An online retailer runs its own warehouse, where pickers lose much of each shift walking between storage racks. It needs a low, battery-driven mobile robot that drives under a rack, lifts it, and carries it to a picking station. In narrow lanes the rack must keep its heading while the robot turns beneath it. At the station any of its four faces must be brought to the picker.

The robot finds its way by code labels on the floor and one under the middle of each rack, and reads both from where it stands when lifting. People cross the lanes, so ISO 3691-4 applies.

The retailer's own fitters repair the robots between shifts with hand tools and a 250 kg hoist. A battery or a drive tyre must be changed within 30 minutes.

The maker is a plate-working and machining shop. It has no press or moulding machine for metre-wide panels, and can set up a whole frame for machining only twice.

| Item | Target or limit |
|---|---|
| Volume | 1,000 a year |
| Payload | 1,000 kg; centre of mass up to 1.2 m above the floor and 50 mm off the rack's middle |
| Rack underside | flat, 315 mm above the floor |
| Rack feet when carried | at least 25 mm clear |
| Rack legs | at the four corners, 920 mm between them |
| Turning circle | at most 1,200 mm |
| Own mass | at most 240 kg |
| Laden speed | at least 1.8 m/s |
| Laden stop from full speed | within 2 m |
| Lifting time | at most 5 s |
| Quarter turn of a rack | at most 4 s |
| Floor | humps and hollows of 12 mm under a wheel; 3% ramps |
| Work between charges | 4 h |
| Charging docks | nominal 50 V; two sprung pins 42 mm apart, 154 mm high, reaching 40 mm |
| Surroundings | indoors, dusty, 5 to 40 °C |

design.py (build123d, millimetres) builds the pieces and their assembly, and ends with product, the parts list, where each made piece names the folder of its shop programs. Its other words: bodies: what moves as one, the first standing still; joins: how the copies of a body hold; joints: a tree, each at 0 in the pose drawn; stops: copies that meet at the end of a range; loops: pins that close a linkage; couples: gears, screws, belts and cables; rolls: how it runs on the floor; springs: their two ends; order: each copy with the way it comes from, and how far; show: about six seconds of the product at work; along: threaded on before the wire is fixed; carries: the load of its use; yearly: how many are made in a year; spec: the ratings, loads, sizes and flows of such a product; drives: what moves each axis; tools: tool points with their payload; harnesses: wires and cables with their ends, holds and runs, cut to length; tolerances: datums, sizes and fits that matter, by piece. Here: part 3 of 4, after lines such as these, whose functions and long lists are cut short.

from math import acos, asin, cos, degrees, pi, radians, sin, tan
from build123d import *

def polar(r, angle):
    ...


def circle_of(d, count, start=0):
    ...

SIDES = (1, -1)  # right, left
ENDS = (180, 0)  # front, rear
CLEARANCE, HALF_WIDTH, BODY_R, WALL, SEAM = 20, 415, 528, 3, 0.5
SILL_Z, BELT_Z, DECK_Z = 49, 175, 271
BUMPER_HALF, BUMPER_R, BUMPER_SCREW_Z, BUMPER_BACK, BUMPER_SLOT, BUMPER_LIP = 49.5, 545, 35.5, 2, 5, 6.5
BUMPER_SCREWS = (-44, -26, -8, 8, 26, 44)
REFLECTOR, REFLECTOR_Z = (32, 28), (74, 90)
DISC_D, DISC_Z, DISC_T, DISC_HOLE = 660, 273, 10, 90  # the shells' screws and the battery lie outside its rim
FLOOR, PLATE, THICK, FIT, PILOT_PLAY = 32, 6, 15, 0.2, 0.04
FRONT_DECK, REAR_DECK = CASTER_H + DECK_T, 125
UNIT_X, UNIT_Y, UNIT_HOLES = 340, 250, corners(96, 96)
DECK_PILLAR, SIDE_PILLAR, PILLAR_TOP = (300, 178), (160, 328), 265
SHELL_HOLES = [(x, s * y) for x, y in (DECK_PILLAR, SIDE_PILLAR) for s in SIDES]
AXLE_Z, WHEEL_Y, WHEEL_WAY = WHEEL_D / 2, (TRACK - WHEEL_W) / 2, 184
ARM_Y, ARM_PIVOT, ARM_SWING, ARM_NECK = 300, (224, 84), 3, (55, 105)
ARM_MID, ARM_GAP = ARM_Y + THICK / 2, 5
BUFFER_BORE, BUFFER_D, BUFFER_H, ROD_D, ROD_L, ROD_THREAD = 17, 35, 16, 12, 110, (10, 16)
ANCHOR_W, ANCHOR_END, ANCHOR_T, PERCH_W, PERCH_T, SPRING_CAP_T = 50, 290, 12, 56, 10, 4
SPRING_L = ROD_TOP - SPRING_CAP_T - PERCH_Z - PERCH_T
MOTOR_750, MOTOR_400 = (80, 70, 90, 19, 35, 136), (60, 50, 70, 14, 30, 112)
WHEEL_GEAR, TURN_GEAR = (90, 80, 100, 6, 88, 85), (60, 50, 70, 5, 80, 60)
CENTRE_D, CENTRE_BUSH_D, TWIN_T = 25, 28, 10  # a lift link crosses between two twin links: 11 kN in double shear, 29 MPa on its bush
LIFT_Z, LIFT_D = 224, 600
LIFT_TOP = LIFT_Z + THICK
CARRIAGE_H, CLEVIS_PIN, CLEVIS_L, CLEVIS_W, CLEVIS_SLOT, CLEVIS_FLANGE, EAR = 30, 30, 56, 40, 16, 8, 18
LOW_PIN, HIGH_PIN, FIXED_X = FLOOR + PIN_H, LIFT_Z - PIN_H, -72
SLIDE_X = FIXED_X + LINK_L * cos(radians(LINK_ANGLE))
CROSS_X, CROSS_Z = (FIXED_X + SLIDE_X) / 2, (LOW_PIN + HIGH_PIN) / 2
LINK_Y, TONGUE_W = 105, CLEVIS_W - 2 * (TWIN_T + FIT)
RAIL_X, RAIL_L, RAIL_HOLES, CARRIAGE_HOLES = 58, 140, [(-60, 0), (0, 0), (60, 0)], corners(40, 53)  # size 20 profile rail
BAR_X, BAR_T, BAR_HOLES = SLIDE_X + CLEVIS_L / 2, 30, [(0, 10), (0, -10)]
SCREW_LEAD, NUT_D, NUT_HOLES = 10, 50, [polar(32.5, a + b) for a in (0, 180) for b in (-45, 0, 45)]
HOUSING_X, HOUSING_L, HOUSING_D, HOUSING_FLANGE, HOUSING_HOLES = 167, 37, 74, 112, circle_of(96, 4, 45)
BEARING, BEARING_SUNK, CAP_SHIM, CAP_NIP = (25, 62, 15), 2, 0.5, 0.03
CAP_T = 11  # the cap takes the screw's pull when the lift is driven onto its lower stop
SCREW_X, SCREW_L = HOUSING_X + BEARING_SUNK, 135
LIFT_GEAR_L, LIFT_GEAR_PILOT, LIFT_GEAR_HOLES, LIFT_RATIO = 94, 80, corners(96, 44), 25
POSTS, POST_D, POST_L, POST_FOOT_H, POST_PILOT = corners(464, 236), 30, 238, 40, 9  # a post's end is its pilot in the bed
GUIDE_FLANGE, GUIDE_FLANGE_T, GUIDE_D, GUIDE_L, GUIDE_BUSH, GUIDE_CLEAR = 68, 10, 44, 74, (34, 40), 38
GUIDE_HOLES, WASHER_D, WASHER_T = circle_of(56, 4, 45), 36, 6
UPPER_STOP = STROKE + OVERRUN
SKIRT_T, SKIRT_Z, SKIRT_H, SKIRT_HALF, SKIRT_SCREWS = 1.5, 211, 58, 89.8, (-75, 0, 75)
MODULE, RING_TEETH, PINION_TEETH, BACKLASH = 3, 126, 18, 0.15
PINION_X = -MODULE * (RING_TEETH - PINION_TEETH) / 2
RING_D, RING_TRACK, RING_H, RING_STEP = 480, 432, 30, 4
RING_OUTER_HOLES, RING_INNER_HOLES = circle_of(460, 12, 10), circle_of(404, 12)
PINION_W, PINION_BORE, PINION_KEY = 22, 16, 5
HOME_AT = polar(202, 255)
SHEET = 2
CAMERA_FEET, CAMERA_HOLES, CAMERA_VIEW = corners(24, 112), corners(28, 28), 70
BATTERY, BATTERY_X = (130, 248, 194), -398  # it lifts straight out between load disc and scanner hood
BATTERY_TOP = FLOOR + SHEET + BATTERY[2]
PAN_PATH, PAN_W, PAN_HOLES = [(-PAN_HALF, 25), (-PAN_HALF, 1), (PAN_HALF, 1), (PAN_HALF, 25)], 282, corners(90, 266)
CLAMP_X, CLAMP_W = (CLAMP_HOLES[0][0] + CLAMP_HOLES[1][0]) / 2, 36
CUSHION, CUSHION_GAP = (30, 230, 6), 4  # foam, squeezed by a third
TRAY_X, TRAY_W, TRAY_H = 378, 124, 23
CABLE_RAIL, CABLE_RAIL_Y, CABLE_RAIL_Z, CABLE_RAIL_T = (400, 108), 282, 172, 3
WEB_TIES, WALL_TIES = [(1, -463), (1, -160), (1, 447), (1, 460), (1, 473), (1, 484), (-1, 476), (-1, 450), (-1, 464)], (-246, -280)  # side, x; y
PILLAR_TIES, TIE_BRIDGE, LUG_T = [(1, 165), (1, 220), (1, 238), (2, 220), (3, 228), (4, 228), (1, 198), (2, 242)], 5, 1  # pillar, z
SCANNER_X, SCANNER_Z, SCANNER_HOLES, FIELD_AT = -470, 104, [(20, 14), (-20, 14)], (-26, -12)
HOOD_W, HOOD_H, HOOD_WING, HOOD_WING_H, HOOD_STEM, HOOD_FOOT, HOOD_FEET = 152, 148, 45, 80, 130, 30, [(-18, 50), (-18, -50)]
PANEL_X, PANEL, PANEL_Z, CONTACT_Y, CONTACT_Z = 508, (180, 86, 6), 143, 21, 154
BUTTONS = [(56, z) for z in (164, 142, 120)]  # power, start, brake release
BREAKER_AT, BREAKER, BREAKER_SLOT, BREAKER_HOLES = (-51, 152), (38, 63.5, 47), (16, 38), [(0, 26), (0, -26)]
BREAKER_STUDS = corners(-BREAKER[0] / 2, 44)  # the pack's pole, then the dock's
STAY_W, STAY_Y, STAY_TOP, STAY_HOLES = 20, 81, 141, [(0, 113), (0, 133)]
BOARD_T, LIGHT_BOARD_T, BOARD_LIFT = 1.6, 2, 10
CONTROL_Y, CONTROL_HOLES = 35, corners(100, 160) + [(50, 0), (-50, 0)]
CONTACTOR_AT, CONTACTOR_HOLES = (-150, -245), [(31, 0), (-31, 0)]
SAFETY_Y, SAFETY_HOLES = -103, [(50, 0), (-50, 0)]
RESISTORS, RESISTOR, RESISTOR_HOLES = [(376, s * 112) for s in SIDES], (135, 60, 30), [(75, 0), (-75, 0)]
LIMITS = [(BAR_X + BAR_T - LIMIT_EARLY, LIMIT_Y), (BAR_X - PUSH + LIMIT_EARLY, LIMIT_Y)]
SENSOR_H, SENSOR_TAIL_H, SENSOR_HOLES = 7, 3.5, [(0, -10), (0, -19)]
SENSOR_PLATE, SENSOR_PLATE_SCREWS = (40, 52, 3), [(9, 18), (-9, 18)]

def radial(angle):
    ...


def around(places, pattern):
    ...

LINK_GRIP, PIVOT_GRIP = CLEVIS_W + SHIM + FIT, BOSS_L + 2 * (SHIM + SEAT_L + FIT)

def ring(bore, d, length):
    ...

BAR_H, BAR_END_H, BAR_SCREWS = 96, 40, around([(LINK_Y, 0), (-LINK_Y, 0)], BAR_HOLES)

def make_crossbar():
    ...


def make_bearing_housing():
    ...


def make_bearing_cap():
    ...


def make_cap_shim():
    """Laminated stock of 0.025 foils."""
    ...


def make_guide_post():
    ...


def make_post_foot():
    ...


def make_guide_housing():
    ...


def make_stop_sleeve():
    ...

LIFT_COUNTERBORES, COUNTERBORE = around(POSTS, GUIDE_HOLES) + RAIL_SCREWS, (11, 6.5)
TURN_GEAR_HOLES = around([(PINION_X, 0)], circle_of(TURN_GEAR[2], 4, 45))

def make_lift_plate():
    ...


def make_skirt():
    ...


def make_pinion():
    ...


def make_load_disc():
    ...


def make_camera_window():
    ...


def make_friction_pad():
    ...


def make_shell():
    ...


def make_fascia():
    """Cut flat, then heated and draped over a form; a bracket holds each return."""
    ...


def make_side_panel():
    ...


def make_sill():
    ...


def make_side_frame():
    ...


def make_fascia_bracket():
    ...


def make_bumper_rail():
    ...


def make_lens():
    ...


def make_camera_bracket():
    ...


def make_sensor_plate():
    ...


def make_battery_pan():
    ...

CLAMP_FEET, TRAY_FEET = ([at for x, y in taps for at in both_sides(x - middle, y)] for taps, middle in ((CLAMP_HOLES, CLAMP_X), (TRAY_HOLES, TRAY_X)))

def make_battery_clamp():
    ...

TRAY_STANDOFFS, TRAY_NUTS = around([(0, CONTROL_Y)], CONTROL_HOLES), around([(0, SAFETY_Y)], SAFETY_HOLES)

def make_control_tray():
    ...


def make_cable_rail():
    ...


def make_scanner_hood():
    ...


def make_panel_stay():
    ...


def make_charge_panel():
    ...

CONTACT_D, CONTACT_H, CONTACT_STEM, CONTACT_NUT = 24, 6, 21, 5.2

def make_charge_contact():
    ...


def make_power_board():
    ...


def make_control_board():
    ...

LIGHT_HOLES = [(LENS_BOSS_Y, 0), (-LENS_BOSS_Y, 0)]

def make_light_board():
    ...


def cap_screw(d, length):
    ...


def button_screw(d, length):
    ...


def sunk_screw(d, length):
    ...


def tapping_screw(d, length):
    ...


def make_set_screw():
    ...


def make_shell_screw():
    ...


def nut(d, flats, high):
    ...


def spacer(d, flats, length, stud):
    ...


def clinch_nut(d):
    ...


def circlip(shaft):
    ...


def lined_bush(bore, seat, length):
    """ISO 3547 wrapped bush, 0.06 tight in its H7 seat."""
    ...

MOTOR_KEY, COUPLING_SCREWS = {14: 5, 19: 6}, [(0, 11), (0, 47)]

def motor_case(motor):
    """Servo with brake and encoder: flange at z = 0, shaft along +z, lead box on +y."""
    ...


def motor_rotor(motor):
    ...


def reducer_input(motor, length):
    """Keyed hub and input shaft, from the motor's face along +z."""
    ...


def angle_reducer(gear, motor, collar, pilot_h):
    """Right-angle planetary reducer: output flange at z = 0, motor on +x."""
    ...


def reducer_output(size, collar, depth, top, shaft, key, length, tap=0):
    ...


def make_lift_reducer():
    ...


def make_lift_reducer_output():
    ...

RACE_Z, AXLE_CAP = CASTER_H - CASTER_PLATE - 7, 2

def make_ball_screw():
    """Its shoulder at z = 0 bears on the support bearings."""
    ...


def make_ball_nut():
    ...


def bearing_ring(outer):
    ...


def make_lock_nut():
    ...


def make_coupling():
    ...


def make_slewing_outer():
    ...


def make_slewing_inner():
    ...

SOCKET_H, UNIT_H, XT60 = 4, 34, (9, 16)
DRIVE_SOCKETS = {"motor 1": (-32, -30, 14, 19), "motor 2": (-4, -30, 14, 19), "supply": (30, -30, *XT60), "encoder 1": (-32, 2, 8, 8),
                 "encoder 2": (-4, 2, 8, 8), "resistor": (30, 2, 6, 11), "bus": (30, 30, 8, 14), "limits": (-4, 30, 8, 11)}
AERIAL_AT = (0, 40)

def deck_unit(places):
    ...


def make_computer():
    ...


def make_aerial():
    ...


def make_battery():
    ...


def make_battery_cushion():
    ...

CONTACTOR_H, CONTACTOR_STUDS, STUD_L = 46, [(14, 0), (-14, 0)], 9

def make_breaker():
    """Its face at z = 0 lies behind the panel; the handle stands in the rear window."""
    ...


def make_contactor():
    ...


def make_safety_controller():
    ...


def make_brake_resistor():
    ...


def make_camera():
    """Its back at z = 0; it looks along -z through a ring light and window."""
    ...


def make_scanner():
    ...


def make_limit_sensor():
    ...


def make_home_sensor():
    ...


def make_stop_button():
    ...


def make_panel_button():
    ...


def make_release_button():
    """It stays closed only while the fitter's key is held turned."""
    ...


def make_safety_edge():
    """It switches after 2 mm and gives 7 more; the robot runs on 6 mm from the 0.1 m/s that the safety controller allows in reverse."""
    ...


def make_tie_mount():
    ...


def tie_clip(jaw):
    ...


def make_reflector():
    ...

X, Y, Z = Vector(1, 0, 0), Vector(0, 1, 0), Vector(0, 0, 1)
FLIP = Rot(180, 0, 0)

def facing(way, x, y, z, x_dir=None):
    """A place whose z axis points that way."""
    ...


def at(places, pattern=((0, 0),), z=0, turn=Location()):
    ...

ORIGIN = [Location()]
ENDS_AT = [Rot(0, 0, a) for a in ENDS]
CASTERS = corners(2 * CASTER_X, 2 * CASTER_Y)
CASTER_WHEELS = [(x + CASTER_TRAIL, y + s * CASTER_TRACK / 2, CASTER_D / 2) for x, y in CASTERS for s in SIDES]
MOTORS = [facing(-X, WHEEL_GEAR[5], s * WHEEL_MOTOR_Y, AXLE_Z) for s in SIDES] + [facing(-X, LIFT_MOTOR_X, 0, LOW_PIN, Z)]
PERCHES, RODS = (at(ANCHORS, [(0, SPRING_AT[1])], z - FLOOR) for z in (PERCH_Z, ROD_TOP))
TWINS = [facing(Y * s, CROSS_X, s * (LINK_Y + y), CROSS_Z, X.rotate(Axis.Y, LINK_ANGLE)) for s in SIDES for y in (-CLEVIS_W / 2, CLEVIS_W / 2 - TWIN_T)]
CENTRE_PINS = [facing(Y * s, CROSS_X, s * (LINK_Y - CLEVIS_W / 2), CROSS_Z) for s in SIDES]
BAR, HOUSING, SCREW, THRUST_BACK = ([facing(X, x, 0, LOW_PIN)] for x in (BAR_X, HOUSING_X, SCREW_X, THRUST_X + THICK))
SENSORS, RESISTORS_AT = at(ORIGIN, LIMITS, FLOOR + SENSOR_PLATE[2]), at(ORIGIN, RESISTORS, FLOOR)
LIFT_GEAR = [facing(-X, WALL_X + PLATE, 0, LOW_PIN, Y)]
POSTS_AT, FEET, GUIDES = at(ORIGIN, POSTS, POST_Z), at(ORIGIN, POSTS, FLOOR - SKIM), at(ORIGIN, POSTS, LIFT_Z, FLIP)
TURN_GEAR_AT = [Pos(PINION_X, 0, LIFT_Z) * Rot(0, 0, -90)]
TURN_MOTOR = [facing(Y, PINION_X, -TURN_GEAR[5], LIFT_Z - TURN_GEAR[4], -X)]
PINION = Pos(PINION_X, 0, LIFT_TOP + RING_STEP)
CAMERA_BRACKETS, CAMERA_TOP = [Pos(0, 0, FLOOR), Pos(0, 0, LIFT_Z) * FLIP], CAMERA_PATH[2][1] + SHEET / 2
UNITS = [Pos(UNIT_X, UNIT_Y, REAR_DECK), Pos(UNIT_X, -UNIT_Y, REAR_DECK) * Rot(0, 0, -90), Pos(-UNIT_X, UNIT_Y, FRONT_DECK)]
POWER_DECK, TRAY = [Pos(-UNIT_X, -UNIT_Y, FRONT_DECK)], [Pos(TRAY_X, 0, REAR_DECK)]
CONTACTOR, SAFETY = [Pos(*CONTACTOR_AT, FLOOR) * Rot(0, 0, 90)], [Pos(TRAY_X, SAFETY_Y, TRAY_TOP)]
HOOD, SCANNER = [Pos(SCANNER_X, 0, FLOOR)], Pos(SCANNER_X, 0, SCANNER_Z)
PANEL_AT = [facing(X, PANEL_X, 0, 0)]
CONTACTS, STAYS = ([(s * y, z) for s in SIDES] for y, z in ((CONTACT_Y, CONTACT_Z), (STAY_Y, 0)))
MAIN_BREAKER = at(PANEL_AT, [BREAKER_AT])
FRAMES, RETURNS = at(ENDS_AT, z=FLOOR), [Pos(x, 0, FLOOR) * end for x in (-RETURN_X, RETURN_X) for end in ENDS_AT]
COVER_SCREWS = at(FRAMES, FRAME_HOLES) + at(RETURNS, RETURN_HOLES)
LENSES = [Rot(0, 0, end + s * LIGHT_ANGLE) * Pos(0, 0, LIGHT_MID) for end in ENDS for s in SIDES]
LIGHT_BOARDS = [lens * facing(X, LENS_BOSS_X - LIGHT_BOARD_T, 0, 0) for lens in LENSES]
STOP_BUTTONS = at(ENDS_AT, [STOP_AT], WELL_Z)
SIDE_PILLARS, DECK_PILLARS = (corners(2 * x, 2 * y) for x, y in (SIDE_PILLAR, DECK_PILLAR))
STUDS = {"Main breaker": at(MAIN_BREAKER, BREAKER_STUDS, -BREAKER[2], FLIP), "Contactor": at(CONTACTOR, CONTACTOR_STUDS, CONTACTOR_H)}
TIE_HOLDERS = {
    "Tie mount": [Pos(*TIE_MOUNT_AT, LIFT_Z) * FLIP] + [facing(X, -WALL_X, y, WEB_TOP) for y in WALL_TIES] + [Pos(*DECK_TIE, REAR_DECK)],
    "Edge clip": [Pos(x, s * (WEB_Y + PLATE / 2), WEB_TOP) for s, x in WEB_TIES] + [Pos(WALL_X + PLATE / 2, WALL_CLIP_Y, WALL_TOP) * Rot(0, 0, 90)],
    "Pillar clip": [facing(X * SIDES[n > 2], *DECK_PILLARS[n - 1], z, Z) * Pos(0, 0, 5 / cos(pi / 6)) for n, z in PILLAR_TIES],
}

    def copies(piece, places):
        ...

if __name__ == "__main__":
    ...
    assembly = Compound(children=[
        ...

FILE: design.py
        *copies(circlip(CENTRE_D), at(CENTRE_PINS, z=LINK_GRIP)),  # Centre circlip
        *copies(make_crossbar(), BAR),  # Crossbar
        *copies(cap_screw(8, 40), at(BAR, BAR_SCREWS, BAR_T)),  # Crossbar screw
        *copies(make_ball_nut(), at(BAR, z=BAR_T)),  # Ball nut
        *copies(cap_screw(6, 25), at(BAR, NUT_HOLES, BAR_T + 7.5)),  # Ball nut screw
        *copies(make_ball_screw(), SCREW),  # Ball screw
        *copies(make_bearing_housing(), HOUSING),  # Bearing housing
        *copies(bearing_ring(outer=True), SCREW + at(SCREW, z=BEARING[2])),  # Bearing outer ring
        *copies(bearing_ring(outer=False), SCREW + at(SCREW, z=BEARING[2])),  # Bearing inner ring
        *copies(make_cap_shim(), at(HOUSING, z=-CAP_SHIM)),  # Cap shim
        *copies(make_bearing_cap(), at(HOUSING, z=-CAP_SHIM - CAP_T)),  # Bearing cap
        *copies(cap_screw(8, 45), at(HOUSING, HOUSING_HOLES, -CAP_SHIM - CAP_T, FLIP)),  # Housing screw
        *copies(ring(8.4, 16, 1.6), at(THRUST_BACK, HOUSING_HOLES)),  # Housing washer
        *copies(nut(8, 13, 6.8), at(THRUST_BACK, HOUSING_HOLES, 1.6)),  # Housing nut
        *copies(make_lock_nut(), at(SCREW, z=2 * BEARING[2])),  # Lock nut
        *copies(make_coupling(), at(SCREW, z=39)),  # Coupling
        *copies(make_set_screw(), [Pos(SCREW_X + 39 + z, 0, LOW_PIN + 26) for _, z in COUPLING_SCREWS]),  # Set screw
        *copies(make_lift_reducer(), LIFT_GEAR),  # Lift reducer
        *copies(make_lift_reducer_output(), LIFT_GEAR),  # Lift reducer output
        *copies(reducer_input(MOTOR_750, LIFT_GEAR_L - 41), MOTORS[2:]),  # Lift reducer input
        *copies(cap_screw(6, 16), at(LIFT_GEAR, LIFT_GEAR_HOLES, -10, FLIP)),  # Lift reducer screw
        *copies(make_guide_post(), POSTS_AT),  # Guide post
        *copies(make_post_foot(), FEET),  # Post foot
        *copies(cap_screw(6, 16), at(FEET, GUIDE_HOLES, GUIDE_FLANGE_T)),  # Foot screw
        *copies(make_stop_sleeve(), at(FEET, z=POST_FOOT_H)),  # Stop sleeve
        *copies(make_guide_housing(), GUIDES),  # Guide housing
        *copies(lined_bush(POST_D + 0.08, *GUIDE_BUSH), at(GUIDES, z=GUIDE_L - GUIDE_BUSH[1])),  # Guide bush
        *copies(cap_screw(6, 16), at(ORIGIN, LIFT_COUNTERBORES, LIFT_TOP - COUNTERBORE[1])),  # Guide screw
        Pos(0, 0, LIFT_Z) * make_lift_plate(),  # Lift plate-1
        *copies(make_skirt(), ENDS_AT),  # Skirt
        *copies(button_screw(4, 10), at([radial(end + a).location for end in ENDS for a in SKIRT_SCREWS], [(0, LIFT_Z + THICK / 2)], LIFT_D / 2 + SKIRT_T)),  # Skirt screw

        *copies(angle_reducer(TURN_GEAR, MOTOR_400, 24, 5), TURN_GEAR_AT),  # Turn reducer
        Pos(PINION_X, 0, LIFT_Z) * reducer_output(TURN_GEAR[0], 24, TURN_GEAR[4] + 12, THICK + RING_STEP, PINION_BORE, PINION_KEY, PINION_W - 0.5, 6),  # Turn reducer output-1
        *copies(reducer_input(MOTOR_400, TURN_GEAR[5] - 13), TURN_MOTOR),  # Turn reducer input
        *copies(button_screw(5, 25), at(ORIGIN, TURN_GEAR_HOLES, LIFT_TOP)),  # Turn reducer screw
        *copies(motor_case(MOTOR_400), TURN_MOTOR),  # Turn motor
        *copies(motor_rotor(MOTOR_400), TURN_MOTOR),  # Turn rotor
        *copies(cap_screw(4, 16), at(TURN_MOTOR, circle_of(MOTOR_400[2], 4, 45), -8, FLIP)),  # Turn motor screw
        PINION * make_pinion(),  # Pinion-1
        PINION * Pos(0, 0, PINION_W) * ring(6.6, 22, 2),  # Pinion washer-1
        PINION * Pos(0, 0, PINION_W + 2) * button_screw(6, 16),  # Pinion screw-1
        Pos(0, 0, LIFT_TOP) * make_slewing_outer(),  # Slewing outer ring-1
        Pos(0, 0, LIFT_TOP) * make_slewing_inner(),  # Slewing gear ring-1
        *copies(cap_screw(8, 35), at(ORIGIN, RING_OUTER_HOLES, LIFT_TOP + RING_H - 9)),  # Ring screw
        Pos(0, 0, DISC_Z) * make_load_disc(),  # Load disc-1
        *copies(sunk_screw(8, 20), at(ORIGIN, RING_INNER_HOLES, DISC_Z + DISC_T)),  # Disc screw
        Pos(0, 0, DISC_Z + DISC_T) * make_friction_pad(),  # Friction pad-1
        Pos(0, 0, DISC_Z - WALL) * make_camera_window(),  # Camera window-1

        *copies(make_camera_bracket(), CAMERA_BRACKETS),  # Camera bracket
        *copies(make_camera(), at(CAMERA_BRACKETS, z=CAMERA_TOP - SHEET)),  # Camera
        *copies(cap_screw(3, 8), at(CAMERA_BRACKETS, CAMERA_HOLES, CAMERA_TOP)),  # Camera screw
        *copies(cap_screw(4, 8), at(CAMERA_BRACKETS, CAMERA_FEET, SHEET) + at(HOOD, HOOD_FEET, SHEET)),  # Bracket screw
        *copies(make_sensor_plate(), at(ORIGIN, LIMITS, FLOOR)),  # Sensor plate
        *copies(cap_screw(3, 10), at(SENSORS, SENSOR_PLATE_SCREWS)),  # Sensor plate screw
        *copies(make_limit_sensor(), SENSORS),  # Limit sensor
        *copies(cap_screw(3, 6), at(SENSORS, SENSOR_HOLES, SENSOR_TAIL_H)),  # Sensor screw
        Pos(*HOME_AT, LIFT_TOP + RING_STEP - 1) * make_home_sensor(),  # Home sensor-1
        Pos(*HOME_AT, LIFT_Z - 4) * nut(8, 13, 4),  # Sensor nut-1
        *copies(make_tie_mount(), TIE_HOLDERS["Tie mount"]),  # Tie mount
        *copies(tie_clip(PLATE), TIE_HOLDERS["Edge clip"]),  # Edge clip
        *copies(tie_clip(10), TIE_HOLDERS["Pillar clip"]),  # Pillar clip
        Pos(BATTERY_X, 0, FLOOR) * make_battery_pan(),  # Battery pan-1

        Pos(BATTERY_X, 0, FLOOR + SHEET) * make_battery(),  # Battery-1
        Pos(-CLAMP_X, 0, FRONT_DECK) * make_battery_clamp(),  # Battery clamp-1
        Pos(-CLAMP_X, 0, BATTERY_TOP + CUSHION_GAP) * make_battery_cushion(),  # Battery cushion-1
        *copies(cap_screw(5, 8), at([Pos(BATTERY_X, 0, FLOOR)], PAN_HOLES, SHEET)),  # Floor screw
        *copies(cap_screw(5, 10), at([Pos(-CLAMP_X, 0, FRONT_DECK)], CLAMP_FEET, SHEET) + at(TRAY, TRAY_FEET, SHEET)),  # Deck screw
        *copies(deck_unit(DRIVE_SOCKETS), UNITS[:2]),  # Servo drive
        UNITS[2] * make_computer(),  # Computer-1
        UNITS[2] * Pos(*AERIAL_AT, UNIT_H) * make_aerial(),  # Aerial-1
        *copies(make_breaker(), MAIN_BREAKER),  # Main breaker
        *copies(button_screw(3, 10), at(MAIN_BREAKER, BREAKER_HOLES, PANEL[2])),  # Breaker screw
        *copies(make_contactor(), CONTACTOR),  # Contactor
        *copies(nut(5, 8, 4.7), at(sum(STUDS.values(), []), z=LUG_T)),  # Terminal nut
        *copies(make_safety_controller(), SAFETY),  # Safety controller
        *copies(make_brake_resistor(), RESISTORS_AT),  # Brake resistor
        *copies(cap_screw(4, 10), at(UNITS, UNIT_HOLES, 4) + at(RESISTORS_AT, RESISTOR_HOLES, 4) + at(CONTACTOR, CONTACTOR_HOLES, 4) + at(SAFETY, SAFETY_HOLES, 4)),  # Unit screw
        *copies(spacer(4, 7, BOARD_LIFT, 6), at(POWER_DECK, UNIT_HOLES)),  # Board spacer
        *copies(make_power_board(), at(POWER_DECK, z=BOARD_LIFT)),  # Power board
        *copies(cap_screw(4, 8), at(POWER_DECK, UNIT_HOLES, BOARD_LIFT + BOARD_T)),  # Power board screw
        *copies(make_control_tray(), TRAY),  # Control tray
        *copies(ring(3, 4.2, BOARD_LIFT), at(TRAY, TRAY_STANDOFFS, TRAY_H - SHEET)),  # Clinch standoff
        *copies(clinch_nut(4), at(TRAY, TRAY_NUTS, TRAY_H - SHEET, FLIP)),  # Clinch nut
        *copies(make_control_board(), at(TRAY, [(0, CONTROL_Y)], TRAY_H - SHEET + BOARD_LIFT)),  # Control board
        *copies(cap_screw(3, 8), at(TRAY, TRAY_STANDOFFS, TRAY_H - SHEET + BOARD_LIFT + BOARD_T)),  # Control board screw
        *copies(make_scanner_hood(), HOOD),  # Scanner hood
        SCANNER * make_scanner(),  # Scanner-1
        *copies(button_screw(3, 8), at([facing(X, SCANNER_X, 0, SCANNER_Z)], SCANNER_HOLES, SHEET)),  # Scanner screw
        *copies(make_panel_stay(), at(PANEL_AT, STAYS, -PLATE)),  # Panel stay
        *copies(make_charge_panel(), PANEL_AT),  # Charge panel
        *copies(button_screw(4, 12), at(PANEL_AT, around(STAYS, STAY_HOLES), PANEL[2])),  # Panel screw
        *copies(make_charge_contact(), at(PANEL_AT, CONTACTS, PANEL[2])),  # Charge contact
        *copies(nut(6, 10, CONTACT_NUT), at(PANEL_AT, CONTACTS, 0, FLIP) + at(PANEL_AT, CONTACTS, -CONTACT_NUT - LUG_T, FLIP)),  # Contact nut
        *copies(make_panel_button(), at(PANEL_AT, BUTTONS[:2], PANEL[2])),  # Panel button
        *copies(make_release_button(), at(PANEL_AT, BUTTONS[2:], PANEL[2])),  # Release button
        *copies(nut(16, 19, 3), at(PANEL_AT, BUTTONS, 0, FLIP)),  # Button nut
        *copies(spacer(6, 10, CABLE_RAIL_Z - FLOOR, 6), at(ORIGIN, SIDE_PILLARS, FLOOR)),  # Lower pillar
        *copies(make_cable_rail(), at(ENDS_AT[::-1], z=CABLE_RAIL_Z)),  # Cable rail
        *copies(spacer(6, 10, PILLAR_TOP - CABLE_RAIL_Z - CABLE_RAIL_T, 12), at(ORIGIN, SIDE_PILLARS, CABLE_RAIL_Z + CABLE_RAIL_T)),  # Upper pillar
        *copies(spacer(6, 10, PILLAR_TOP - REAR_DECK, 8), at(ORIGIN, DECK_PILLARS[:2], REAR_DECK)),  # Deck pillar
        *copies(spacer(6, 10, PILLAR_TOP - FRONT_DECK, 8), at(ORIGIN, DECK_PILLARS[2:], FRONT_DECK)),  # Front pillar

        *copies(make_side_frame(), FRAMES),  # Side frame
        *copies(make_side_panel(), [end * facing(Y, 0, HALF_WIDTH - WALL, 0, -X) for end in ENDS_AT]),  # Side panel
        *copies(make_sill(), ENDS_AT),  # Sill
        *copies(make_fascia(), ENDS_AT),  # Fascia
        *copies(make_fascia_bracket(), RETURNS),  # Fascia bracket
        *copies(clinch_nut(5), at(COVER_SCREWS, z=SHEET)),  # Cover nut
        *copies(button_screw(5, 12), at(COVER_SCREWS, z=-PLATE, turn=FLIP)),  # Cover screw
        *copies(make_lens(), LENSES),  # Lens
        *copies(make_light_board(), LIGHT_BOARDS),  # Light board
        *copies(tapping_screw(2.9, 9.5), at(LIGHT_BOARDS, LIGHT_HOLES, 0, FLIP)),  # Light screw
        *copies(make_reflector(), [end * Pos(0, 0, z) for end, z in zip(ENDS_AT, REFLECTOR_Z)]),  # Reflector
        *copies(make_bumper_rail(), ENDS_AT),  # Bumper rail
        *copies(button_screw(4, 12), at([radial(end + a).location for end in ENDS for a in BUMPER_SCREWS], [(0, BUMPER_SCREW_Z)], BODY_R + BUMPER_BACK)),  # Bumper screw
        *copies(make_safety_edge(), ENDS_AT),  # Safety edge
        *copies(ring(6.4, 18, WALL), at(ENDS_AT, SHELL_HOLES, PILLAR_TOP)),  # Rubber washer
        *copies(make_shell(), ENDS_AT),  # Shell
        *copies(make_shell_screw(), at(ENDS_AT, SHELL_HOLES, DECK_Z)),  # Shell screw
        *copies(make_stop_button(), STOP_BUTTONS),  # Stop button
        *copies(nut(22, 27, 5), at(STOP_BUTTONS, z=-WALL, turn=FLIP)),  # Stop button nut
    ])


def names(piece, first, last=None, step=1):
    return [f"{piece}-{k}" for k in range(first, (last or first) + 1, step)]


def batch(piece, n, size):
    """The n-th set of so many copies."""
    return names(piece, size * (n - 1) + 1, size * n)


def each(n, *pieces):
    return [f"{piece}-{n}" for piece in pieces]


COARSE = {3: 0.5, 4: 0.7, 5: 0.8, 6: 1, 8: 1.25, 10: 1.5}


def thread(d, z0, z1, pattern=((0, 0),), male=False, pitch=None, plane=Plane.XY):
    return [{"male": male, "d": d, "pitch": pitch or COARSE[d], "from": plane.from_local_coords((x, y, z0)), "to": plane.from_local_coords((x, y, z1))} for x, y in pattern]


def made(material, finish, *pieces):
    return {name: {"folder": name.lower().replace(" ", "_"), "material": material, "finish": finish} for name in pieces}


def bought(name, finish, grams, material="steel", **more):
    return {"bought": name, "finish": finish, "material": material, "grams": grams, **more}


def gear_threads(gear, motor, screw):
    return thread(gear[3], 0, -15, circle_of(gear[2], 4, 45)) + thread(screw, gear[5], gear[5] - 14, around([(0, -gear[4])], circle_of(motor[2], 4, 45)), plane=Plane.YZ)


def pillar(d, length, stud, grams):
    return bought(f"hexagon spacer M{d} x {length}, male-female", "zinc steel", grams, threads=thread(d, 0, -stud, male=True) + thread(d, length, length - 2 * d))


SERVO_750 = "servo motor 48 V 750 W 3000 rpm 2.39 N m with 24 V brake and SIL 2 encoder, serial and sin/cos"
SERVO_400 = "servo motor 48 V 400 W 3000 rpm 1.27 N m with 24 V brake and encoder"
WHEEL_REDUCER, TURN_REDUCER = "right-angle planetary reducer size 90, 15:1, 5 kN radial, 5 arcmin, IP65", "right-angle planetary reducer size 60, 30:1, IP65"
LIFT_REDUCER, BALL_SCREW = "planetary reducer size 80 with 80 mm pilot, 25:1, IP65", "ball screw 32 x 10 with flanged nut and wipers, end machined"
CASTER = "twin-wheel swivel castor 75 mm for driverless vehicles, polyurethane, 600 kg"
SLIDE, SUPPORT = "profile rail slide size 20 x 140 with flanged carriage", "sealed angular contact ball bearing 25TAC62, 25 x 62 x 15"
TOP_SLIDE = SLIDE + ", rail tapped from its back"
SLEWING = "sealed four-point slewing ring bearing 480 mm, internal gear m3 z126"
LINED_BUSH = bought("PTFE-lined wrapped bush 25 x 28 x 15", "bronze", 14, "bronze")
THRUST_WASHER = bought("bronze thrust washer 25 x 42 x 1", "bronze", 8, "bronze")
CIRCLIP = bought("circlip DIN 471 25 x 1.2", "blackened steel", 1.7, "spring steel", flexible=True)
STOP, BUTTON = "emergency stop button 22 mm, 2 NC, 24 V 3 A", "push button 16 mm, 1 NO, 24 V 1 A"

PIECES = {
    **made("structural steel S355", "dark grey paint", "Base plate", "Lift bed", "Web", "Front wall", "Rear wall", "Thrust wall", "Thrust rib",
           "Gusset", "Caster deck", "Drive deck", "Outrigger", "Rim", "Panel stay", "Swing arm", "Pivot boss", "Caster pad", "Spring anchor", "Spring perch"),
    **made("structural steel S355", "zinc steel", "Lift link", "Twin link", "Crossbar", "Bearing cap", "End washer", "Stop sleeve", "Sensor plate"),
    **made("stainless steel 304", "steel", "Cap shim"),
    **made("spring steel", "blackened steel", "Wheel spring"),
    **made("steel C45", "zinc steel", "Slide clevis", "Slide block", "Bearing housing", "Post foot"),
    **made("steel C45", "blackened steel", "Guide housing"),
    **made("case-hardening steel 16MnCr5", "blackened steel", "Link pin", "Centre pin", "Pivot shaft", "Pinion"),
    **made("hardened shaft steel", "steel", "Guide post"),
    **made("ductile iron", "dark grey paint", "Pivot seat", "Pivot clevis", "Pivot block"),
    **made("cast iron", "dark grey paint", "Wheel hub"),
    **made("TPU", "#3a3230 plastic", "Tyre"),
    **made("aluminium 6061-T6", "aluminium", "Lift plate", "Spring cap"),
    **made("aluminium 6061-T6", "#2c2e33 paint", "Load disc"),
    **made("rubber NBR", "black rubber", "Friction pad"),
    **made("steel DC01", "black paint", "Skirt"),
    **made("steel DC01", "zinc steel", "Battery clamp"),
    **made("aluminium 5052-H32", "aluminium", "Camera bracket", "Battery pan", "Control tray", "Cable rail", "Side frame", "Fascia bracket"),
    **made("aluminium 5052-H32", "black paint", "Scanner hood"),
    **made("aluminium 5052-H32", "#d4d4d2 paint", "Sill"),
    **made("aluminium 6063-T6", "aluminium", "Bumper rail"),
    **made("ABS", "#b9bcc0 paint", "Shell"),
    **made("ABS", "#85878b plastic", "Fascia"),
    **made("ABS", "#e2e2df plastic", "Side panel"),
    **made("PC", "#7f9bff plastic", "Lens"),
    **made("acrylic", "clear", "Camera window"),
    **made("acetal (POM)", "black plastic", "Charge panel"),
    **made("brass C360", "nickel", "Charge contact"),
    **made("FR4", "green", "Power board", "Control board", "Light board"),
    "Caster plate": bought(CASTER, "zinc steel", 700),
    "Caster fork": bought(CASTER, "zinc steel", 560),
    "Caster wheel": bought(CASTER, "#3a3230 plastic", 380, "polyurethane on iron"),
    "Servo motor": bought(SERVO_750, "black paint", 2300, "aluminium"),
    "Servo rotor": bought(SERVO_750, "steel", 700),
    "Turn motor": bought(SERVO_400, "black paint", 1250, "aluminium"),
    "Turn rotor": bought(SERVO_400, "steel", 350),
    "Wheel reducer": bought(WHEEL_REDUCER, "aluminium", 3400, threads=gear_threads(WHEEL_GEAR, MOTOR_750, 5)),
    "Wheel reducer output": bought(WHEEL_REDUCER, "steel", 1000, threads=thread(8, 53, 33)),
    "Wheel reducer input": bought(WHEEL_REDUCER, "steel", 200),
    "Turn reducer": bought(TURN_REDUCER, "aluminium", 1350, threads=gear_threads(TURN_GEAR, MOTOR_400, 4)),
    "Turn reducer output": bought(TURN_REDUCER, "steel", 450, threads=thread(6, 41.5, 21.5)),
    "Turn reducer input": bought(TURN_REDUCER, "steel", 100),
    "Lift reducer": bought(LIFT_REDUCER, "aluminium", 1900, threads=thread(5, -LIFT_GEAR_L, 14 - LIFT_GEAR_L, circle_of(MOTOR_750[2], 4, 45))),
    "Lift reducer output": bought(LIFT_REDUCER, "steel", 550),
    "Lift reducer input": bought(LIFT_REDUCER, "steel", 150),
    "Rail": bought(SLIDE, "steel", 310),
    "Carriage": bought(SLIDE, "steel", 400, threads=thread(6, CARRIAGE_H, CARRIAGE_H - 10, CARRIAGE_HOLES)),
    "Top rail": bought(TOP_SLIDE, "steel", 320, threads=thread(6, 0, 10, RAIL_HOLES)),
    "Top carriage": bought(TOP_SLIDE, "steel", 400, threads=thread(6, CARRIAGE_H, CARRIAGE_H - 10, CARRIAGE_HOLES)),
    "Ball screw": bought(BALL_SCREW, "steel", 950, threads=thread(25, 38, 28, male=True, pitch=1.5)),
    "Ball nut": bought(BALL_SCREW, "steel", 880),
    "Bearing outer ring": bought(SUPPORT, "steel", 150),
    "Bearing inner ring": bought(SUPPORT, "steel", 100),
    "Lock nut": bought("self-locking bearing nut M25 x 1.5", "blackened steel", 35, threads=thread(25, 0, 8, pitch=1.5)),
    "Coupling": bought("jaw coupling size 24 with keyed hubs, 60 N m", "aluminium", 300, "aluminium", threads=thread(6, -27, -10, COUPLING_SCREWS, plane=Plane.XZ)),
    "Slewing outer ring": bought(SLEWING, "blackened steel", 7000),
    "Slewing gear ring": bought(SLEWING, "steel", 7800, threads=thread(8, RING_STEP + RING_H, RING_STEP + RING_H - 18, RING_INNER_HOLES)),
    "Pivot bush": LINED_BUSH,
    "Centre bush": LINED_BUSH,
    "Link bush": bought("PTFE-lined wrapped bush 20 x 23 x 15", "bronze", 11, "bronze"),
    "Twin bush": bought("PTFE-lined wrapped bush 20 x 23 x 10", "bronze", 7, "bronze"),
    "Twin centre bush": bought("PTFE-lined wrapped bush 25 x 28 x 10", "bronze", 9, "bronze"),
    "Pivot washer": THRUST_WASHER,
    "Centre washer": THRUST_WASHER,
    "Pivot circlip": CIRCLIP,
    "Centre circlip": CIRCLIP,
    "Guide bush": bought("PTFE-lined wrapped bush 30 x 34 x 40", "bronze", 60, "bronze"),
    "Thrust washer": bought("bronze thrust washer 20 x 30 x 1", "bronze", 3, "bronze"),
    "Circlip": bought("circlip DIN 471 20 x 1.2", "blackened steel", 1.3, "spring steel", flexible=True),
    "Buffer": bought("polyurethane buffer ring 35 x 17 x 16, 90 Shore A", "#b5482a plastic", 14, "polyurethane rubber"),
    "Spring rod": bought("shoulder screw ISO 7379 12 x 110, M10", "blackened steel", 122, threads=thread(ROD_THREAD[0], -ROD_L, -ROD_L - ROD_THREAD[1], male=True)),
    "Pinion washer": bought("large washer ISO 7094 M6", "zinc steel", 5),
    "Battery": bought("lithium-ion battery pack 50 V 39 Ah with BMS protection, thermistor and fuse", "#27405e paint", 15000),
    "Battery cushion": bought("self-adhesive foam tape 30 x 6, 230 long", "black rubber", 6, "foam"),
    "Servo drive": bought("dual servo drive 48 V 2 x 20 A, 60 A peak for 3 s, CAN, quick stop, safe torque off, 30 A chopper, brake supply and release input", "#3a3d42 paint", 550, "aluminium"),
    "Computer": bought("fanless computer 24 V 15 W with CAN and wireless network", "aluminium", 450, "aluminium",
                       threads=thread(6.35, UNIT_H + 7, UNIT_H, [AERIAL_AT], True, 0.7)),
    "Aerial": bought("stub aerial 2.4 and 5 GHz, SMA", "black plastic", 8, "ABS", threads=thread(6.35, 0, 8, pitch=0.7)),
    "Main breaker": bought("two-pole panel DC circuit breaker 80 V 45 A, common trip, with hand disconnect switch", "black plastic", 210, "PBT",
                           threads=thread(5, -BREAKER[2] - STUD_L, -BREAKER[2], BREAKER_STUDS, male=True) + thread(3, 0, -6, BREAKER_HOLES)),
    "Contactor": bought("DC contactor 80 V 60 A, coil 24 V 3 W, with NC mirror contact", "black plastic", 190, "PBT",
                        threads=thread(5, CONTACTOR_H + STUD_L, CONTACTOR_H, CONTACTOR_STUDS, male=True)),
    "Safety controller": bought("safety controller 24 V 3 W, PL d, three two-channel inputs with test pulses, monitored reset, contactor feedback, delayed outputs, "
                                "2 A relay output, and two sin/cos inputs for safe speed and direction", "#d9a514 plastic", 240, "PC"),
    "Brake resistor": bought("aluminium-clad braking resistor 2 ohm 200 W, 2 kW for 5 s", "aluminium", 420, "aluminium"),
    "Camera": bought("code camera 5 V 2 W, USB, with ring light and window", "black paint", 90, "aluminium", threads=thread(3, 0, -8, CAMERA_HOLES)),
    "Scanner": bought("laser obstacle scanner 24 V 4 W, 3 m, with two protective field outputs", "#231d4a plastic", 130, "PC", threads=thread(3, 0, -8, SCANNER_HOLES, plane=Plane.YZ)),
    "Limit sensor": bought("flat inductive sensor 24 V, 4 mm", "#d9a514 plastic", 15, "PBT"),
    "Home sensor": bought("inductive sensor M8 x 1, 24 V, 2 mm", "nickel", 12, "brass", threads=thread(8, -26, 0, male=True, pitch=1)),
    "Stop button": bought(STOP, "#b01e28 plastic", 45, "PA6", threads=thread(22, 0, -30, male=True, pitch=1.5)),
    "Stop button nut": bought("panel nut M22 x 1.5", "black plastic", 3, "PA6", threads=thread(22, 0, 5, pitch=1.5)),
    "Panel button": bought(BUTTON, "dark grey plastic", 14, "PA6", threads=thread(16, 0, -22, male=True, pitch=1)),
    "Release button": bought("key switch 16 mm, hold to run with spring return, 1 NO, 24 V 2 A", "nickel", 22, "brass", threads=thread(16, 0, -22, male=True, pitch=1)),
    "Button nut": bought("panel nut M16 x 1", "nickel", 3, "brass", threads=thread(16, 0, 3, pitch=1)),
    "Safety edge": bought("hollow rubber safety edge switch strip 20 x 15 x 920, 2 NC, 24 V", "black rubber", 170, "rubber EPDM"),
    "Grommet": bought("rubber grommet 16 x 22 for a 6 mm wall", "black rubber", 2.3, "rubber EPDM"),
    "Long grommet": bought("rubber sleeve grommet 16 x 22 for a 15 mm wall", "black rubber", 4, "rubber EPDM"),
    "Tie mount": bought("self-adhesive cable tie mount 20 x 20", "white plastic", 1, "PA6"),
    "Edge clip": bought("edge clip for cable ties, 6 mm plate", "black plastic", 1, "PA6"),
    "Pillar clip": bought("bar clip for cable ties, 10 mm", "black plastic", 1, "PA6"),
    "Reflector": bought("self-adhesive reflector 32 x 28", "white plastic", 2, "acrylic"),
    "Rubber washer": bought("self-adhesive rubber washer 6.4 x 18 x 3", "black rubber", 1, "rubber EPDM"),
    "Shell screw": bought("wafer-head socket screw M6 x 16", "blackened steel", 5, threads=thread(6, 0, -16, male=True)),
    "Board spacer": pillar(4, BOARD_LIFT, 6, 3),
    "Lower pillar": pillar(6, CABLE_RAIL_Z - FLOOR, 6, 87),
    "Upper pillar": pillar(6, PILLAR_TOP - CABLE_RAIL_Z - CABLE_RAIL_T, 12, 68),
    "Deck pillar": pillar(6, PILLAR_TOP - REAR_DECK, 8, 97),
    "Front pillar": pillar(6, PILLAR_TOP - FRONT_DECK, 8, 107),
    **{name: {"bought": size} for size, pieces in {
        "ISO4762 M3x6": ["Sensor screw"], "ISO4762 M3x8": ["Camera screw", "Control board screw"], "ISO4762 M3x10": ["Sensor plate screw"],
        "ISO4762 M4x8": ["Bracket screw", "Power board screw"], "ISO4762 M4x10": ["Unit screw"], "ISO4762 M4x16": ["Turn motor screw"],
        "ISO4762 M5x8": ["Floor screw"], "ISO4762 M5x10": ["Deck screw"], "ISO4762 M5x16": ["Rail screw"], "ISO4762 M5x20": ["Motor screw"],
        "ISO4762 M6x16": ["Carriage screw", "Lift reducer screw", "Foot screw", "Guide screw"],
        "ISO4762 M6x25": ["Ball nut screw", "Wheel reducer screw"],
        "ISO4762 M8x16": ["Caster screw"], "ISO4762 M8x25": ["Clevis screw"], "ISO4762 M8x30": ["Seat screw", "Block screw"],
        "ISO4762 M8x35": ["Ring screw"], "ISO4762 M8x40": ["Crossbar screw"], "ISO4762 M8x45": ["Housing screw"], "ISO7089 M8": ["Housing washer"], "ISO4032 M8": ["Housing nut"],
        "ISO7380 M3x8": ["Scanner screw"], "ISO7380 M3x10": ["Breaker screw"], "ISO7380 M4x10": ["Skirt screw"], "ISO7380 M4x12": ["Panel screw", "Bumper screw"],
        "ISO7380 M5x12": ["Cover screw"], "CLINCH M5": ["Cover nut"],
        "ISO7380 M5x25": ["Turn reducer screw"], "ISO7380 M6x16": ["Pinion screw"], "ISO7380 M8x16": ["End screw"], "ISO10642 M8x20": ["Disc screw"],
        "TAPPING 2.9x9.5": ["Light screw"], "ISO2338 8x20": ["Dowel"], "ISO4035 M8x1": ["Sensor nut"], "ISO4032 M5": ["Terminal nut"], "ISO4032 M6": ["Contact nut"],
        "ISO4026 M6x16": ["Set screw"], "STANDOFF M3x10": ["Clinch standoff"], "CLINCH M4": ["Clinch nut"]}.items() for name in pieces},
}
PIECES["Lift plate"]["threads"] = thread(8, 0, THICK, [HOME_AT], pitch=1)
PIECES["Charge contact"]["threads"] = thread(6, -CONTACT_STEM, -3, male=True)
TOLERANCES = {
    "Guide post": {"features": [{"at": (POST_D / 2, 0, POST_L / 2), "size": "h6", "ra": 0.4}]},  # shafting, ground as sold
    "Post foot": {"features": [{"at": (0, 0, POST_FOOT_H / 2), "size": "H7", "ra": 0.8}]},
}

PINNED, CENTRE_PINNED, CASTER_PARTS = ("Link pin", "Thrust washer", "Circlip"), ("Centre pin", "Centre washer", "Centre circlip"), ("Caster plate", "Caster fork")
LIFT_PARTS = (each(1, "Lift plate", "Turn reducer", "Turn motor", "Slewing outer ring", "Home sensor", "Sensor nut", "Tie mount") + each(2, "Camera", "Camera bracket")
              + names("Top rail", 1, 2) + names("Pivot block", 1, 2) + names("Block screw", 1, 8) + names("Dowel", 5, 10)
              + each(5, *PINNED) + each(6, *PINNED) + names("Guide housing", 1, 4) + names("Guide bush", 1, 4) + names("Guide screw", 1, 22)
              + names("Skirt", 1, 2) + names("Skirt screw", 1, 6) + names("Turn reducer screw", 1, 4) + names("Turn motor screw", 1, 4)
              + names("Ring screw", 1, 12) + names("Camera screw", 5, 8) + names("Bracket screw", 5, 8))
BODIES = {
    "chassis": ["Base plate-1"],
    "lift frame": LIFT_PARTS,
    "crossbar": each(1, "Crossbar", "Ball nut") + names("Ball nut screw", 1, 6) + names("Crossbar screw", 1, 4) + names("Slide block", 1, 2)
    + names("Carriage", 1, 2) + names("Carriage screw", 1, 8) + each(3, *PINNED) + each(4, *PINNED),
    "screw": each(1, "Ball screw", "Lock nut", "Coupling", "Lift reducer output") + names("Bearing inner ring", 1, 2) + names("Set screw", 1, 2),
    "lift rotor": ["Servo rotor-3", "Lift reducer input-1"],
    "turntable": each(1, "Slewing gear ring", "Load disc", "Friction pad", "Camera window") + names("Disc screw", 1, 12),
    "pinion": each(1, "Turn reducer output", "Pinion", "Pinion washer", "Pinion screw"),
    "turn rotor": each(1, "Turn rotor", "Turn reducer input"),
}


def joint(name, kind, on, moves, point, axis, span=None):
    return {"name": name, "type": kind, "on": on, "moves": moves, "at": point, "axis": axis, **({"range": span} if span else {})}


JOINTS = [
    joint("lift", "slide", "chassis", "lift frame", (0, 0, LIFT_Z), Z, [0, UPPER_STOP]),
    joint("turntable", "hinge", "lift frame", "turntable", (0, 0, LIFT_TOP + RING_H / 2), Z),
    joint("push", "slide", "chassis", "crossbar", (SLIDE_X, 0, LOW_PIN), -X),
    joint("screw", "hinge", "chassis", "screw", (SCREW_X + BEARING[2], 0, LOW_PIN), X),
    joint("lift rotor", "hinge", "chassis", "lift rotor", MOTORS[2].position, X),
    joint("pinion", "hinge", "lift frame", "pinion", TURN_GEAR_AT[0].position, Z),
    joint("turn rotor", "hinge", "lift frame", "turn rotor", TURN_MOTOR[0].position, Y),
]
COUPLES = [
    {"follows": "screw", "drive": "push", "ratio": 360 / SCREW_LEAD, "between": ["Ball screw-1", "Ball nut-1"], "unit": True},
    {"follows": "lift rotor", "drive": "screw", "ratio": LIFT_RATIO, "between": each(1, "Lift reducer input", "Lift reducer output"), "unit": True},
    {"follows": "pinion", "drive": "turntable", "ratio": RING_TEETH / PINION_TEETH, "between": each(1, "Pinion", "Slewing gear ring")},
    {"follows": "turn rotor", "drive": "pinion", "ratio": 30, "between": each(1, "Turn reducer input", "Turn reducer output"), "unit": True},
]
# Lift: 2.39 N m x 25 x 0.94 on a 10 mm lead at 0.9 push 31.8 kN; at 25 degrees, less 5% in the pins, the links lift 14.1 kN of 10.3 needed.
# The peaks are the current limits set in the drives: 55 A for a wheel, 20 A for the turntable, and 24 A for the lift,
# which keeps the screw's thrust under the 40 kN that its bearings take.
DRIVES = [
    {"joint": "lift", "by": each(3, "Servo motor", "Servo rotor"), "rated": 14100, "peak": 17500, "speed": 15, "brake": True},
    {"joint": "turntable", "by": each(1, "Turn motor", "Turn rotor"), "rated": 235, "peak": 470, "speed": 85, "brake": True},
]
LOOPS, SPRINGS = [], []
STOPS = [{"joint": "lift", "at": 0, "between": each(1, "Guide housing", "Stop sleeve")},
         {"joint": "lift", "at": UPPER_STOP, "between": ["Guide housing-1", "End washer-3"]}]
for n, (s, side) in enumerate(zip(SIDES, ("right", "left")), 1):
    arm, wheel, rotor, middle, top, *twins = (f"{side} {part}" for part in ("arm", "wheel", "rotor", "link", "top slider", "inner twin", "outer twin"))
    BODIES |= {
        arm: each(n, "Swing arm", "Pivot boss", "Caster pad", "Spring perch", "Caster plate", "Wheel reducer", "Servo motor") + names("Pivot bush", n, n + 2, 2)
        + batch("Wheel reducer screw", n, 4) + batch("Motor screw", n, 4) + batch("Caster screw", n, 4) + names("Pivot washer", n, n + 2, 2) + names("Buffer", n, n + 2, 2),
        wheel: each(n, "Wheel reducer output", "Wheel hub", "Tyre", "End washer", "End screw"),
        rotor: each(n, "Servo rotor", "Wheel reducer input"),
        middle: each(n, "Lift link", "Centre bush", *CENTRE_PINNED) + batch("Link bush", n, 2),  # the pin floats in all three links
        top: each(n, "Top carriage", "Slide clevis") + batch("Carriage screw", 2 + n, 4) + each(6 + n, *PINNED),
    }
    JOINTS += [
        joint(arm, "hinge", "chassis", arm, (ARM_PIVOT[0], s * ARM_MID, ARM_PIVOT[1]), Y, [-ARM_SWING, ARM_SWING]) | {"holds_by": "load"},
        joint(wheel, "hinge", arm, wheel, (0, s * ARM_Y, AXLE_Z), Y),
        joint(rotor, "hinge", arm, rotor, MOTORS[n - 1].position, X),
        joint(middle, "hinge", "chassis", middle, (FIXED_X, s * LINK_Y, LOW_PIN), Y),
        joint(top, "slide", "lift frame", top, (SLIDE_X, s * LINK_Y, HIGH_PIN), -X),
    ]
    LOOPS.append({"between": [middle, top], "at": (SLIDE_X, s * LINK_Y, HIGH_PIN), "axis": Y})
    for k, twin in enumerate(twins, 2 * n - 1):
        y = TWINS[k - 1].position.Y + s * TWIN_T / 2
        BODIES[twin] = each(k, "Twin link", "Twin centre bush") + batch("Twin bush", k, 2)
        JOINTS.append(joint(twin, "hinge", "lift frame", twin, (FIXED_X, y, HIGH_PIN), Y))
        LOOPS += [{"between": [twin, "crossbar"], "at": (SLIDE_X, y, LOW_PIN), "axis": Y}, {"between": [middle, twin], "at": (CROSS_X, y, CROSS_Z), "axis": Y}]
    COUPLES.append({"follows": rotor, "drive": wheel, "ratio": 15 * s, "between": each(n, "Wheel reducer input", "Wheel reducer output"), "unit": True})
    DRIVES.append({"joint": wheel, "by": each(n, "Servo motor", "Servo rotor"), "rated": 33, "peak": 95, "speed": 1200, "brake": True})
    STOPS += [{"joint": arm, "at": ARM_SWING, "between": each(n, "Buffer", "Spring cap")},
              {"joint": arm, "at": -ARM_SWING, "between": [f"Buffer-{n + 2}", f"Spring anchor-{n}"]}]
    foot = PERCHES[n - 1].position + Z * PERCH_T
    SPRINGS.append({"copy": f"Wheel spring-{n}", "from": [arm, foot], "to": ["chassis", foot + Z * SPRING_L]})
for n, ((x, y), carrier) in enumerate(zip(CASTERS, ("right arm", "left arm", "chassis", "chassis")), 1):
    BODIES[f"swivel {n}"] = each(n, "Caster fork")
    JOINTS.append(joint(f"swivel {n}", "hinge", carrier, f"swivel {n}", (x, y, RACE_Z + 2), Z))
for n, centre in enumerate(CASTER_WHEELS, 1):
    BODIES[f"caster {n}"] = each(n, "Caster wheel")
    JOINTS.append(joint(f"caster {n}", "hinge", f"swivel {(n + 1) // 2}", f"caster {n}", centre, Y))


def joined(kind, these, those):
    """Joins each of these to its share of those."""
    return [[a, those[k * len(those) // len(these)], kind] for k, a in enumerate(these)]


JOINS = (
    # MIG fillet welds; the lift bed's seam is dressed flush on top, and beside the seats of posts and bearing housing the walls are welded from the far side only
    joined("weld", names("Web", 1, 2) + each(1, "Front wall", "Rear wall") + names("Gusset", 1, 2) + names("Outrigger", 1, 2) + names("Rim", 1, 2), ["Base plate-1"])
    + joined("weld", 2 * each(1, "Front wall", "Rear wall", "Thrust wall"), names("Web", 1, 2))
    + joined("weld", names("Caster deck", 1, 2) + names("Drive deck", 1, 2) + names("Outrigger", 1, 2), 3 * names("Web", 1, 2))
    + joined("weld", names("Caster deck", 1, 2), names("Gusset", 1, 2))
    + joined("weld", names("Gusset", 1, 2) + names("Caster deck", 1, 2) + names("Drive deck", 1, 2), each(1, "Front wall", "Front wall", "Rear wall"))
    + joined("weld", 2 * names("Thrust rib", 1, 2), each(1, "Thrust wall", "Rear wall"))
    + joined("weld", ["Lift bed-1"] + names("Thrust rib", 1, 2) + names("Panel stay", 1, 2), ["Base plate-1"])
    + joined("weld", names("Web", 1, 2) + each(1, "Thrust wall", "Front wall", "Rear wall"), ["Lift bed-1"])
    + joined("weld", names("Outrigger", 1, 2), ["Rear wall-1"])
    + joined("weld", names("Spring anchor", 1, 2), ["Base plate-1"]) + joined("weld", names("Spring anchor", 1, 2), names("Web", 1, 2))
    + joined("weld", names("Pivot boss", 1, 2) + names("Caster pad", 1, 2) + names("Spring perch", 1, 2), 3 * names("Swing arm", 1, 2))
    + joined("press", names("Pivot bush", 1, 4), 2 * names("Pivot boss", 1, 2))
    + joined("press", names("Link bush", 1, 4), names("Lift link", 1, 2)) + joined("press", names("Centre bush", 1, 2), names("Lift link", 1, 2))
    + joined("press", names("Twin bush", 1, 8), names("Twin link", 1, 4)) + joined("press", names("Twin centre bush", 1, 4), names("Twin link", 1, 4))
    + joined("press", names("Guide bush", 1, 4), names("Guide housing", 1, 4)) + joined("press", names("Guide post", 1, 4), names("Post foot", 1, 4))
    + joined("press", names("Dowel", 1, 4), ["Lift bed-1"]) + joined("press", names("Dowel", 5, 8), ["Lift plate-1"])
    + joined("press", names("Dowel", 9, 10), ["Slewing outer ring-1"])
    + joined("press", names("Clinch standoff", 1, 6) + names("Clinch nut", 1, 2), ["Control tray-1"])
    + joined("press", names("Cover nut", 1, 8), names("Side frame", 1, 2)) + joined("press", names("Cover nut", 9, 16), names("Fascia bracket", 1, 4))
    + joined("snap", names("Circlip", 1, 8) + names("Pivot circlip", 1, 2) + names("Centre circlip", 1, 2), names("Link pin", 1, 8) + names("Pivot shaft", 1, 2) + names("Centre pin", 1, 2))
    + joined("snap", names("Safety edge", 1, 2) + each(1, "Grommet", "Long grommet"), names("Bumper rail", 1, 2) + each(1, "Rear wall", "Thrust wall"))
    + joined("clamp", names("Edge clip", 1, 10), [f"Web-{SIDES.index(s) + 1}" for s, _ in WEB_TIES] + ["Rear wall-1"])
    + joined("clamp", names("Pillar clip", 1, 8), [(names("Deck pillar", 1, 2) + names("Front pillar", 1, 2))[n - 1] for n, _ in PILLAR_TIES])
    + joined("rests", names("Stop sleeve", 1, 4), names("Post foot", 1, 4))
    + joined("overmould", names("Tyre", 1, 2), names("Wheel hub", 1, 2))
    # Elastic structural adhesive, or a bought part's own adhesive backing
    + joined("glue", names("Side panel", 1, 2), names("Side frame", 1, 2)) + joined("glue", names("Sill", 1, 2), names("Side frame", 1, 2))
    + joined("glue", names("Lens", 1, 4), names("Fascia", 1, 2)) + joined("glue", names("Reflector", 1, 2), names("Fascia", 1, 2))
    + joined("glue", names("Fascia bracket", 1, 4), names("Fascia", 1, 2)) + joined("glue", names("Buffer", 1, 4), 2 * names("Spring perch", 1, 2))
    + joined("glue", ["Battery cushion-1"], ["Battery clamp-1"]) + joined("glue", names("Rubber washer", 1, 8), names("Shell", 1, 2))
    + joined("glue", each(1, "Friction pad", "Camera window", "Tie mount"), each(1, "Load disc", "Load disc", "Lift plate"))
    + joined("glue", names("Tie mount", 2, 4), ["Front wall-1", "Front wall-1", "Drive deck-2"])
)


def put(what, way=None, travel=60, *then):
    """A step of the order; the moves run from the piece's place outward."""
    step = {"put": [what] if isinstance(what, str) else what}
    if then:
        return step | {"path": [way * travel, *then]}
    return step | ({"from": way, "travel": travel} if way else {})


def group(name, *steps):
    return {"group": name, "steps": list(steps)}


def outward(angle):
    return Vector(polar(1, angle))


def pinned(n, side, pieces=PINNED, travel=47):
    pin, washer, clip = each(n, *pieces)
    return [put(pin, -Y * side, travel, UP), put(washer, Y * side, 14, UP), put(clip, Y * side, 14, UP)]


UP = Z * 300
ORDER = [
    put("Base plate-1"), put("Lift bed-1", Z), put(names("Web", 1, 2), Z), put("Thrust wall-1", Z, 120), put(each(1, "Front wall", "Rear wall"), Z, 120),
    put(names("Thrust rib", 1, 2) + names("Panel stay", 1, 2), Z, 120), put(names("Gusset", 1, 2) + names("Outrigger", 1, 2) + names("Spring anchor", 1, 2), Z, 120),
    put("Rim-1", -X), put("Rim-2", X), put(names("Caster deck", 1, 2) + names("Drive deck", 1, 2), Z),
]

for n, s in enumerate(SIDES, 1):
    ORDER += [
        group(f"wheel {n}", put(f"Wheel hub-{n}"), put(f"Tyre-{n}", Y * s)),
        group(f"drive {n}", put(f"Swing arm-{n}"), put(f"Pivot boss-{n}", Y * s), put(f"Caster pad-{n}", Z), put(f"Spring perch-{n}", -Y * s),
              put(f"Buffer-{n}", Z), put(f"Buffer-{n + 2}", -Z),
              put(f"Pivot bush-{n}", -Y * s), put(f"Pivot bush-{n + 2}", Y * s), put(f"Pivot washer-{n}", -Y * s), put(f"Pivot seat-{2 * n - 1}", -Y * s),
              put(f"Pivot shaft-{n}", -Y * s, 120), put(f"Pivot washer-{n + 2}", Y * s), put(f"Pivot seat-{2 * n}", Y * s), put(f"Pivot circlip-{n}", Y * s),
              put(each(n, "Wheel reducer", "Wheel reducer output", "Wheel reducer input"), -Y * s), put(batch("Wheel reducer screw", n, 4), Y * s),
              put(each(n, "Servo motor", "Servo rotor"), X, 45, UP), put(batch("Motor screw", n, 4), X, 160, UP),
              put(f"@wheel {n}", Y * s), put(f"End washer-{n}", Y * s), put(f"End screw-{n}", Y * s)),
        put(f"@drive {n}", Y * s, 260), put(batch("Seat screw", n, 4), Z, 150),
        put(f"Wheel spring-{n}", Z, 150), put(f"Spring cap-{n}", Z, 150), put(f"Spring rod-{n}", Z, 200),  # a press holds the cap down while the rod goes in
    ]
ORDER += [
    *[put(each(n, *CASTER_PARTS) + batch("Caster wheel", n, 2), -Z, 120) for n in range(1, 5)], put(names("Caster screw", 1, 16), -Z, 130),
    put(each(1, "Grommet", "Long grommet"), X, 25, UP), put(names("Rail", 1, 2), Z, 130), put(names("Rail screw", 1, 6), Z, 130),
    put(names("Carriage", 1, 2), -X, 140, UP), put(names("Sensor plate", 1, 2), Z, 130), put(names("Sensor plate screw", 1, 4), Z, 130),
    put("Bearing housing-1", -X, 40, UP), put(each(2, "Bearing outer ring", "Bearing inner ring"), -X, 40, UP),
    put(each(1, "Bearing outer ring", "Bearing inner ring"), -X, 40, UP), put("Cap shim-1", -X, 20, UP), put("Bearing cap-1", -X, 20, UP),
    put(names("Housing screw", 1, 4), -X, 55, UP), put(names("Housing washer", 1, 4), X, 25, UP), put(names("Housing nut", 1, 4), X, 25, UP),
    put(names("Limit sensor", 1, 2), Z, 130), put(names("Sensor screw", 1, 4), Z, 130),
    group("pusher", put("Crossbar-1"), put(each(1, "Ball screw", "Ball nut"), X, 120), put(names("Ball nut screw", 1, 6), X, 120),
          put(names("Slide block", 1, 2), -X), put(names("Crossbar screw", 1, 4), X)),
    put("@pusher", -X, 82, UP), put(names("Carriage screw", 1, 8), Z, 130), put("Lock nut-1", X, 40, UP), put("Coupling-1", X, 80, UP),
    put(each(1, "Lift reducer", "Lift reducer output", "Lift reducer input"), X, 45, UP), put(names("Lift reducer screw", 1, 4), X, 110, UP),
    put(each(3, "Servo motor", "Servo rotor"), X, 180), put(batch("Motor screw", 3, 4), X, 180),
    put(names("Set screw", 1, 2), Z), put(names("Dowel", 1, 4), Z, 140), put(names("Pivot clevis", 1, 2), Z, 130), put(names("Clevis screw", 1, 8), Z, 140),
]
for n, s in enumerate(SIDES, 1):
    ORDER += [group(f"link {n}", put(f"Lift link-{n}"), put(batch("Link bush", n, 2) + each(n, "Centre bush"), Y * s)), put(f"@link {n}", Z, 150), *pinned(n, s)]
    for k in (2 * n - 1, 2 * n):
        ORDER += [group(f"twin {k}", put(f"Twin link-{k}"), put(batch("Twin bush", k, 2) + each(k, "Twin centre bush"), Y * s)), put(f"@twin {k}", Z, 150)]
    ORDER += [
        *pinned(2 + n, s), *pinned(n, s, CENTRE_PINNED), put(f"Pivot block-{n}", Z), *pinned(4 + n, s),
        group(f"slider {n}", put(each(n, "Top rail", "Top carriage")), put(f"Slide clevis-{n}", -Z), put(batch("Carriage screw", 2 + n, 4), -Z)),
        put(f"@slider {n}", Z, 100), *pinned(6 + n, s, travel=60),
        group(f"camera {n}", put(f"Camera bracket-{n}"), put(f"Camera-{n}", -Z * s, 80), put(batch("Camera screw", n, 4), Z * s)),
    ]
for n in range(1, 5):
    ORDER += [group(f"post {n}", put(f"Post foot-{n}"), put(f"Guide post-{n}", Z)), put(f"@post {n}", Z, 250), put(batch("Foot screw", n, 4), Z, 250), put(f"Stop sleeve-{n}", Z, 200),
              group(f"guide {n}", put(f"Guide housing-{n}"), put(f"Guide bush-{n}", -Z)), put(f"@guide {n}", Z, 130)]
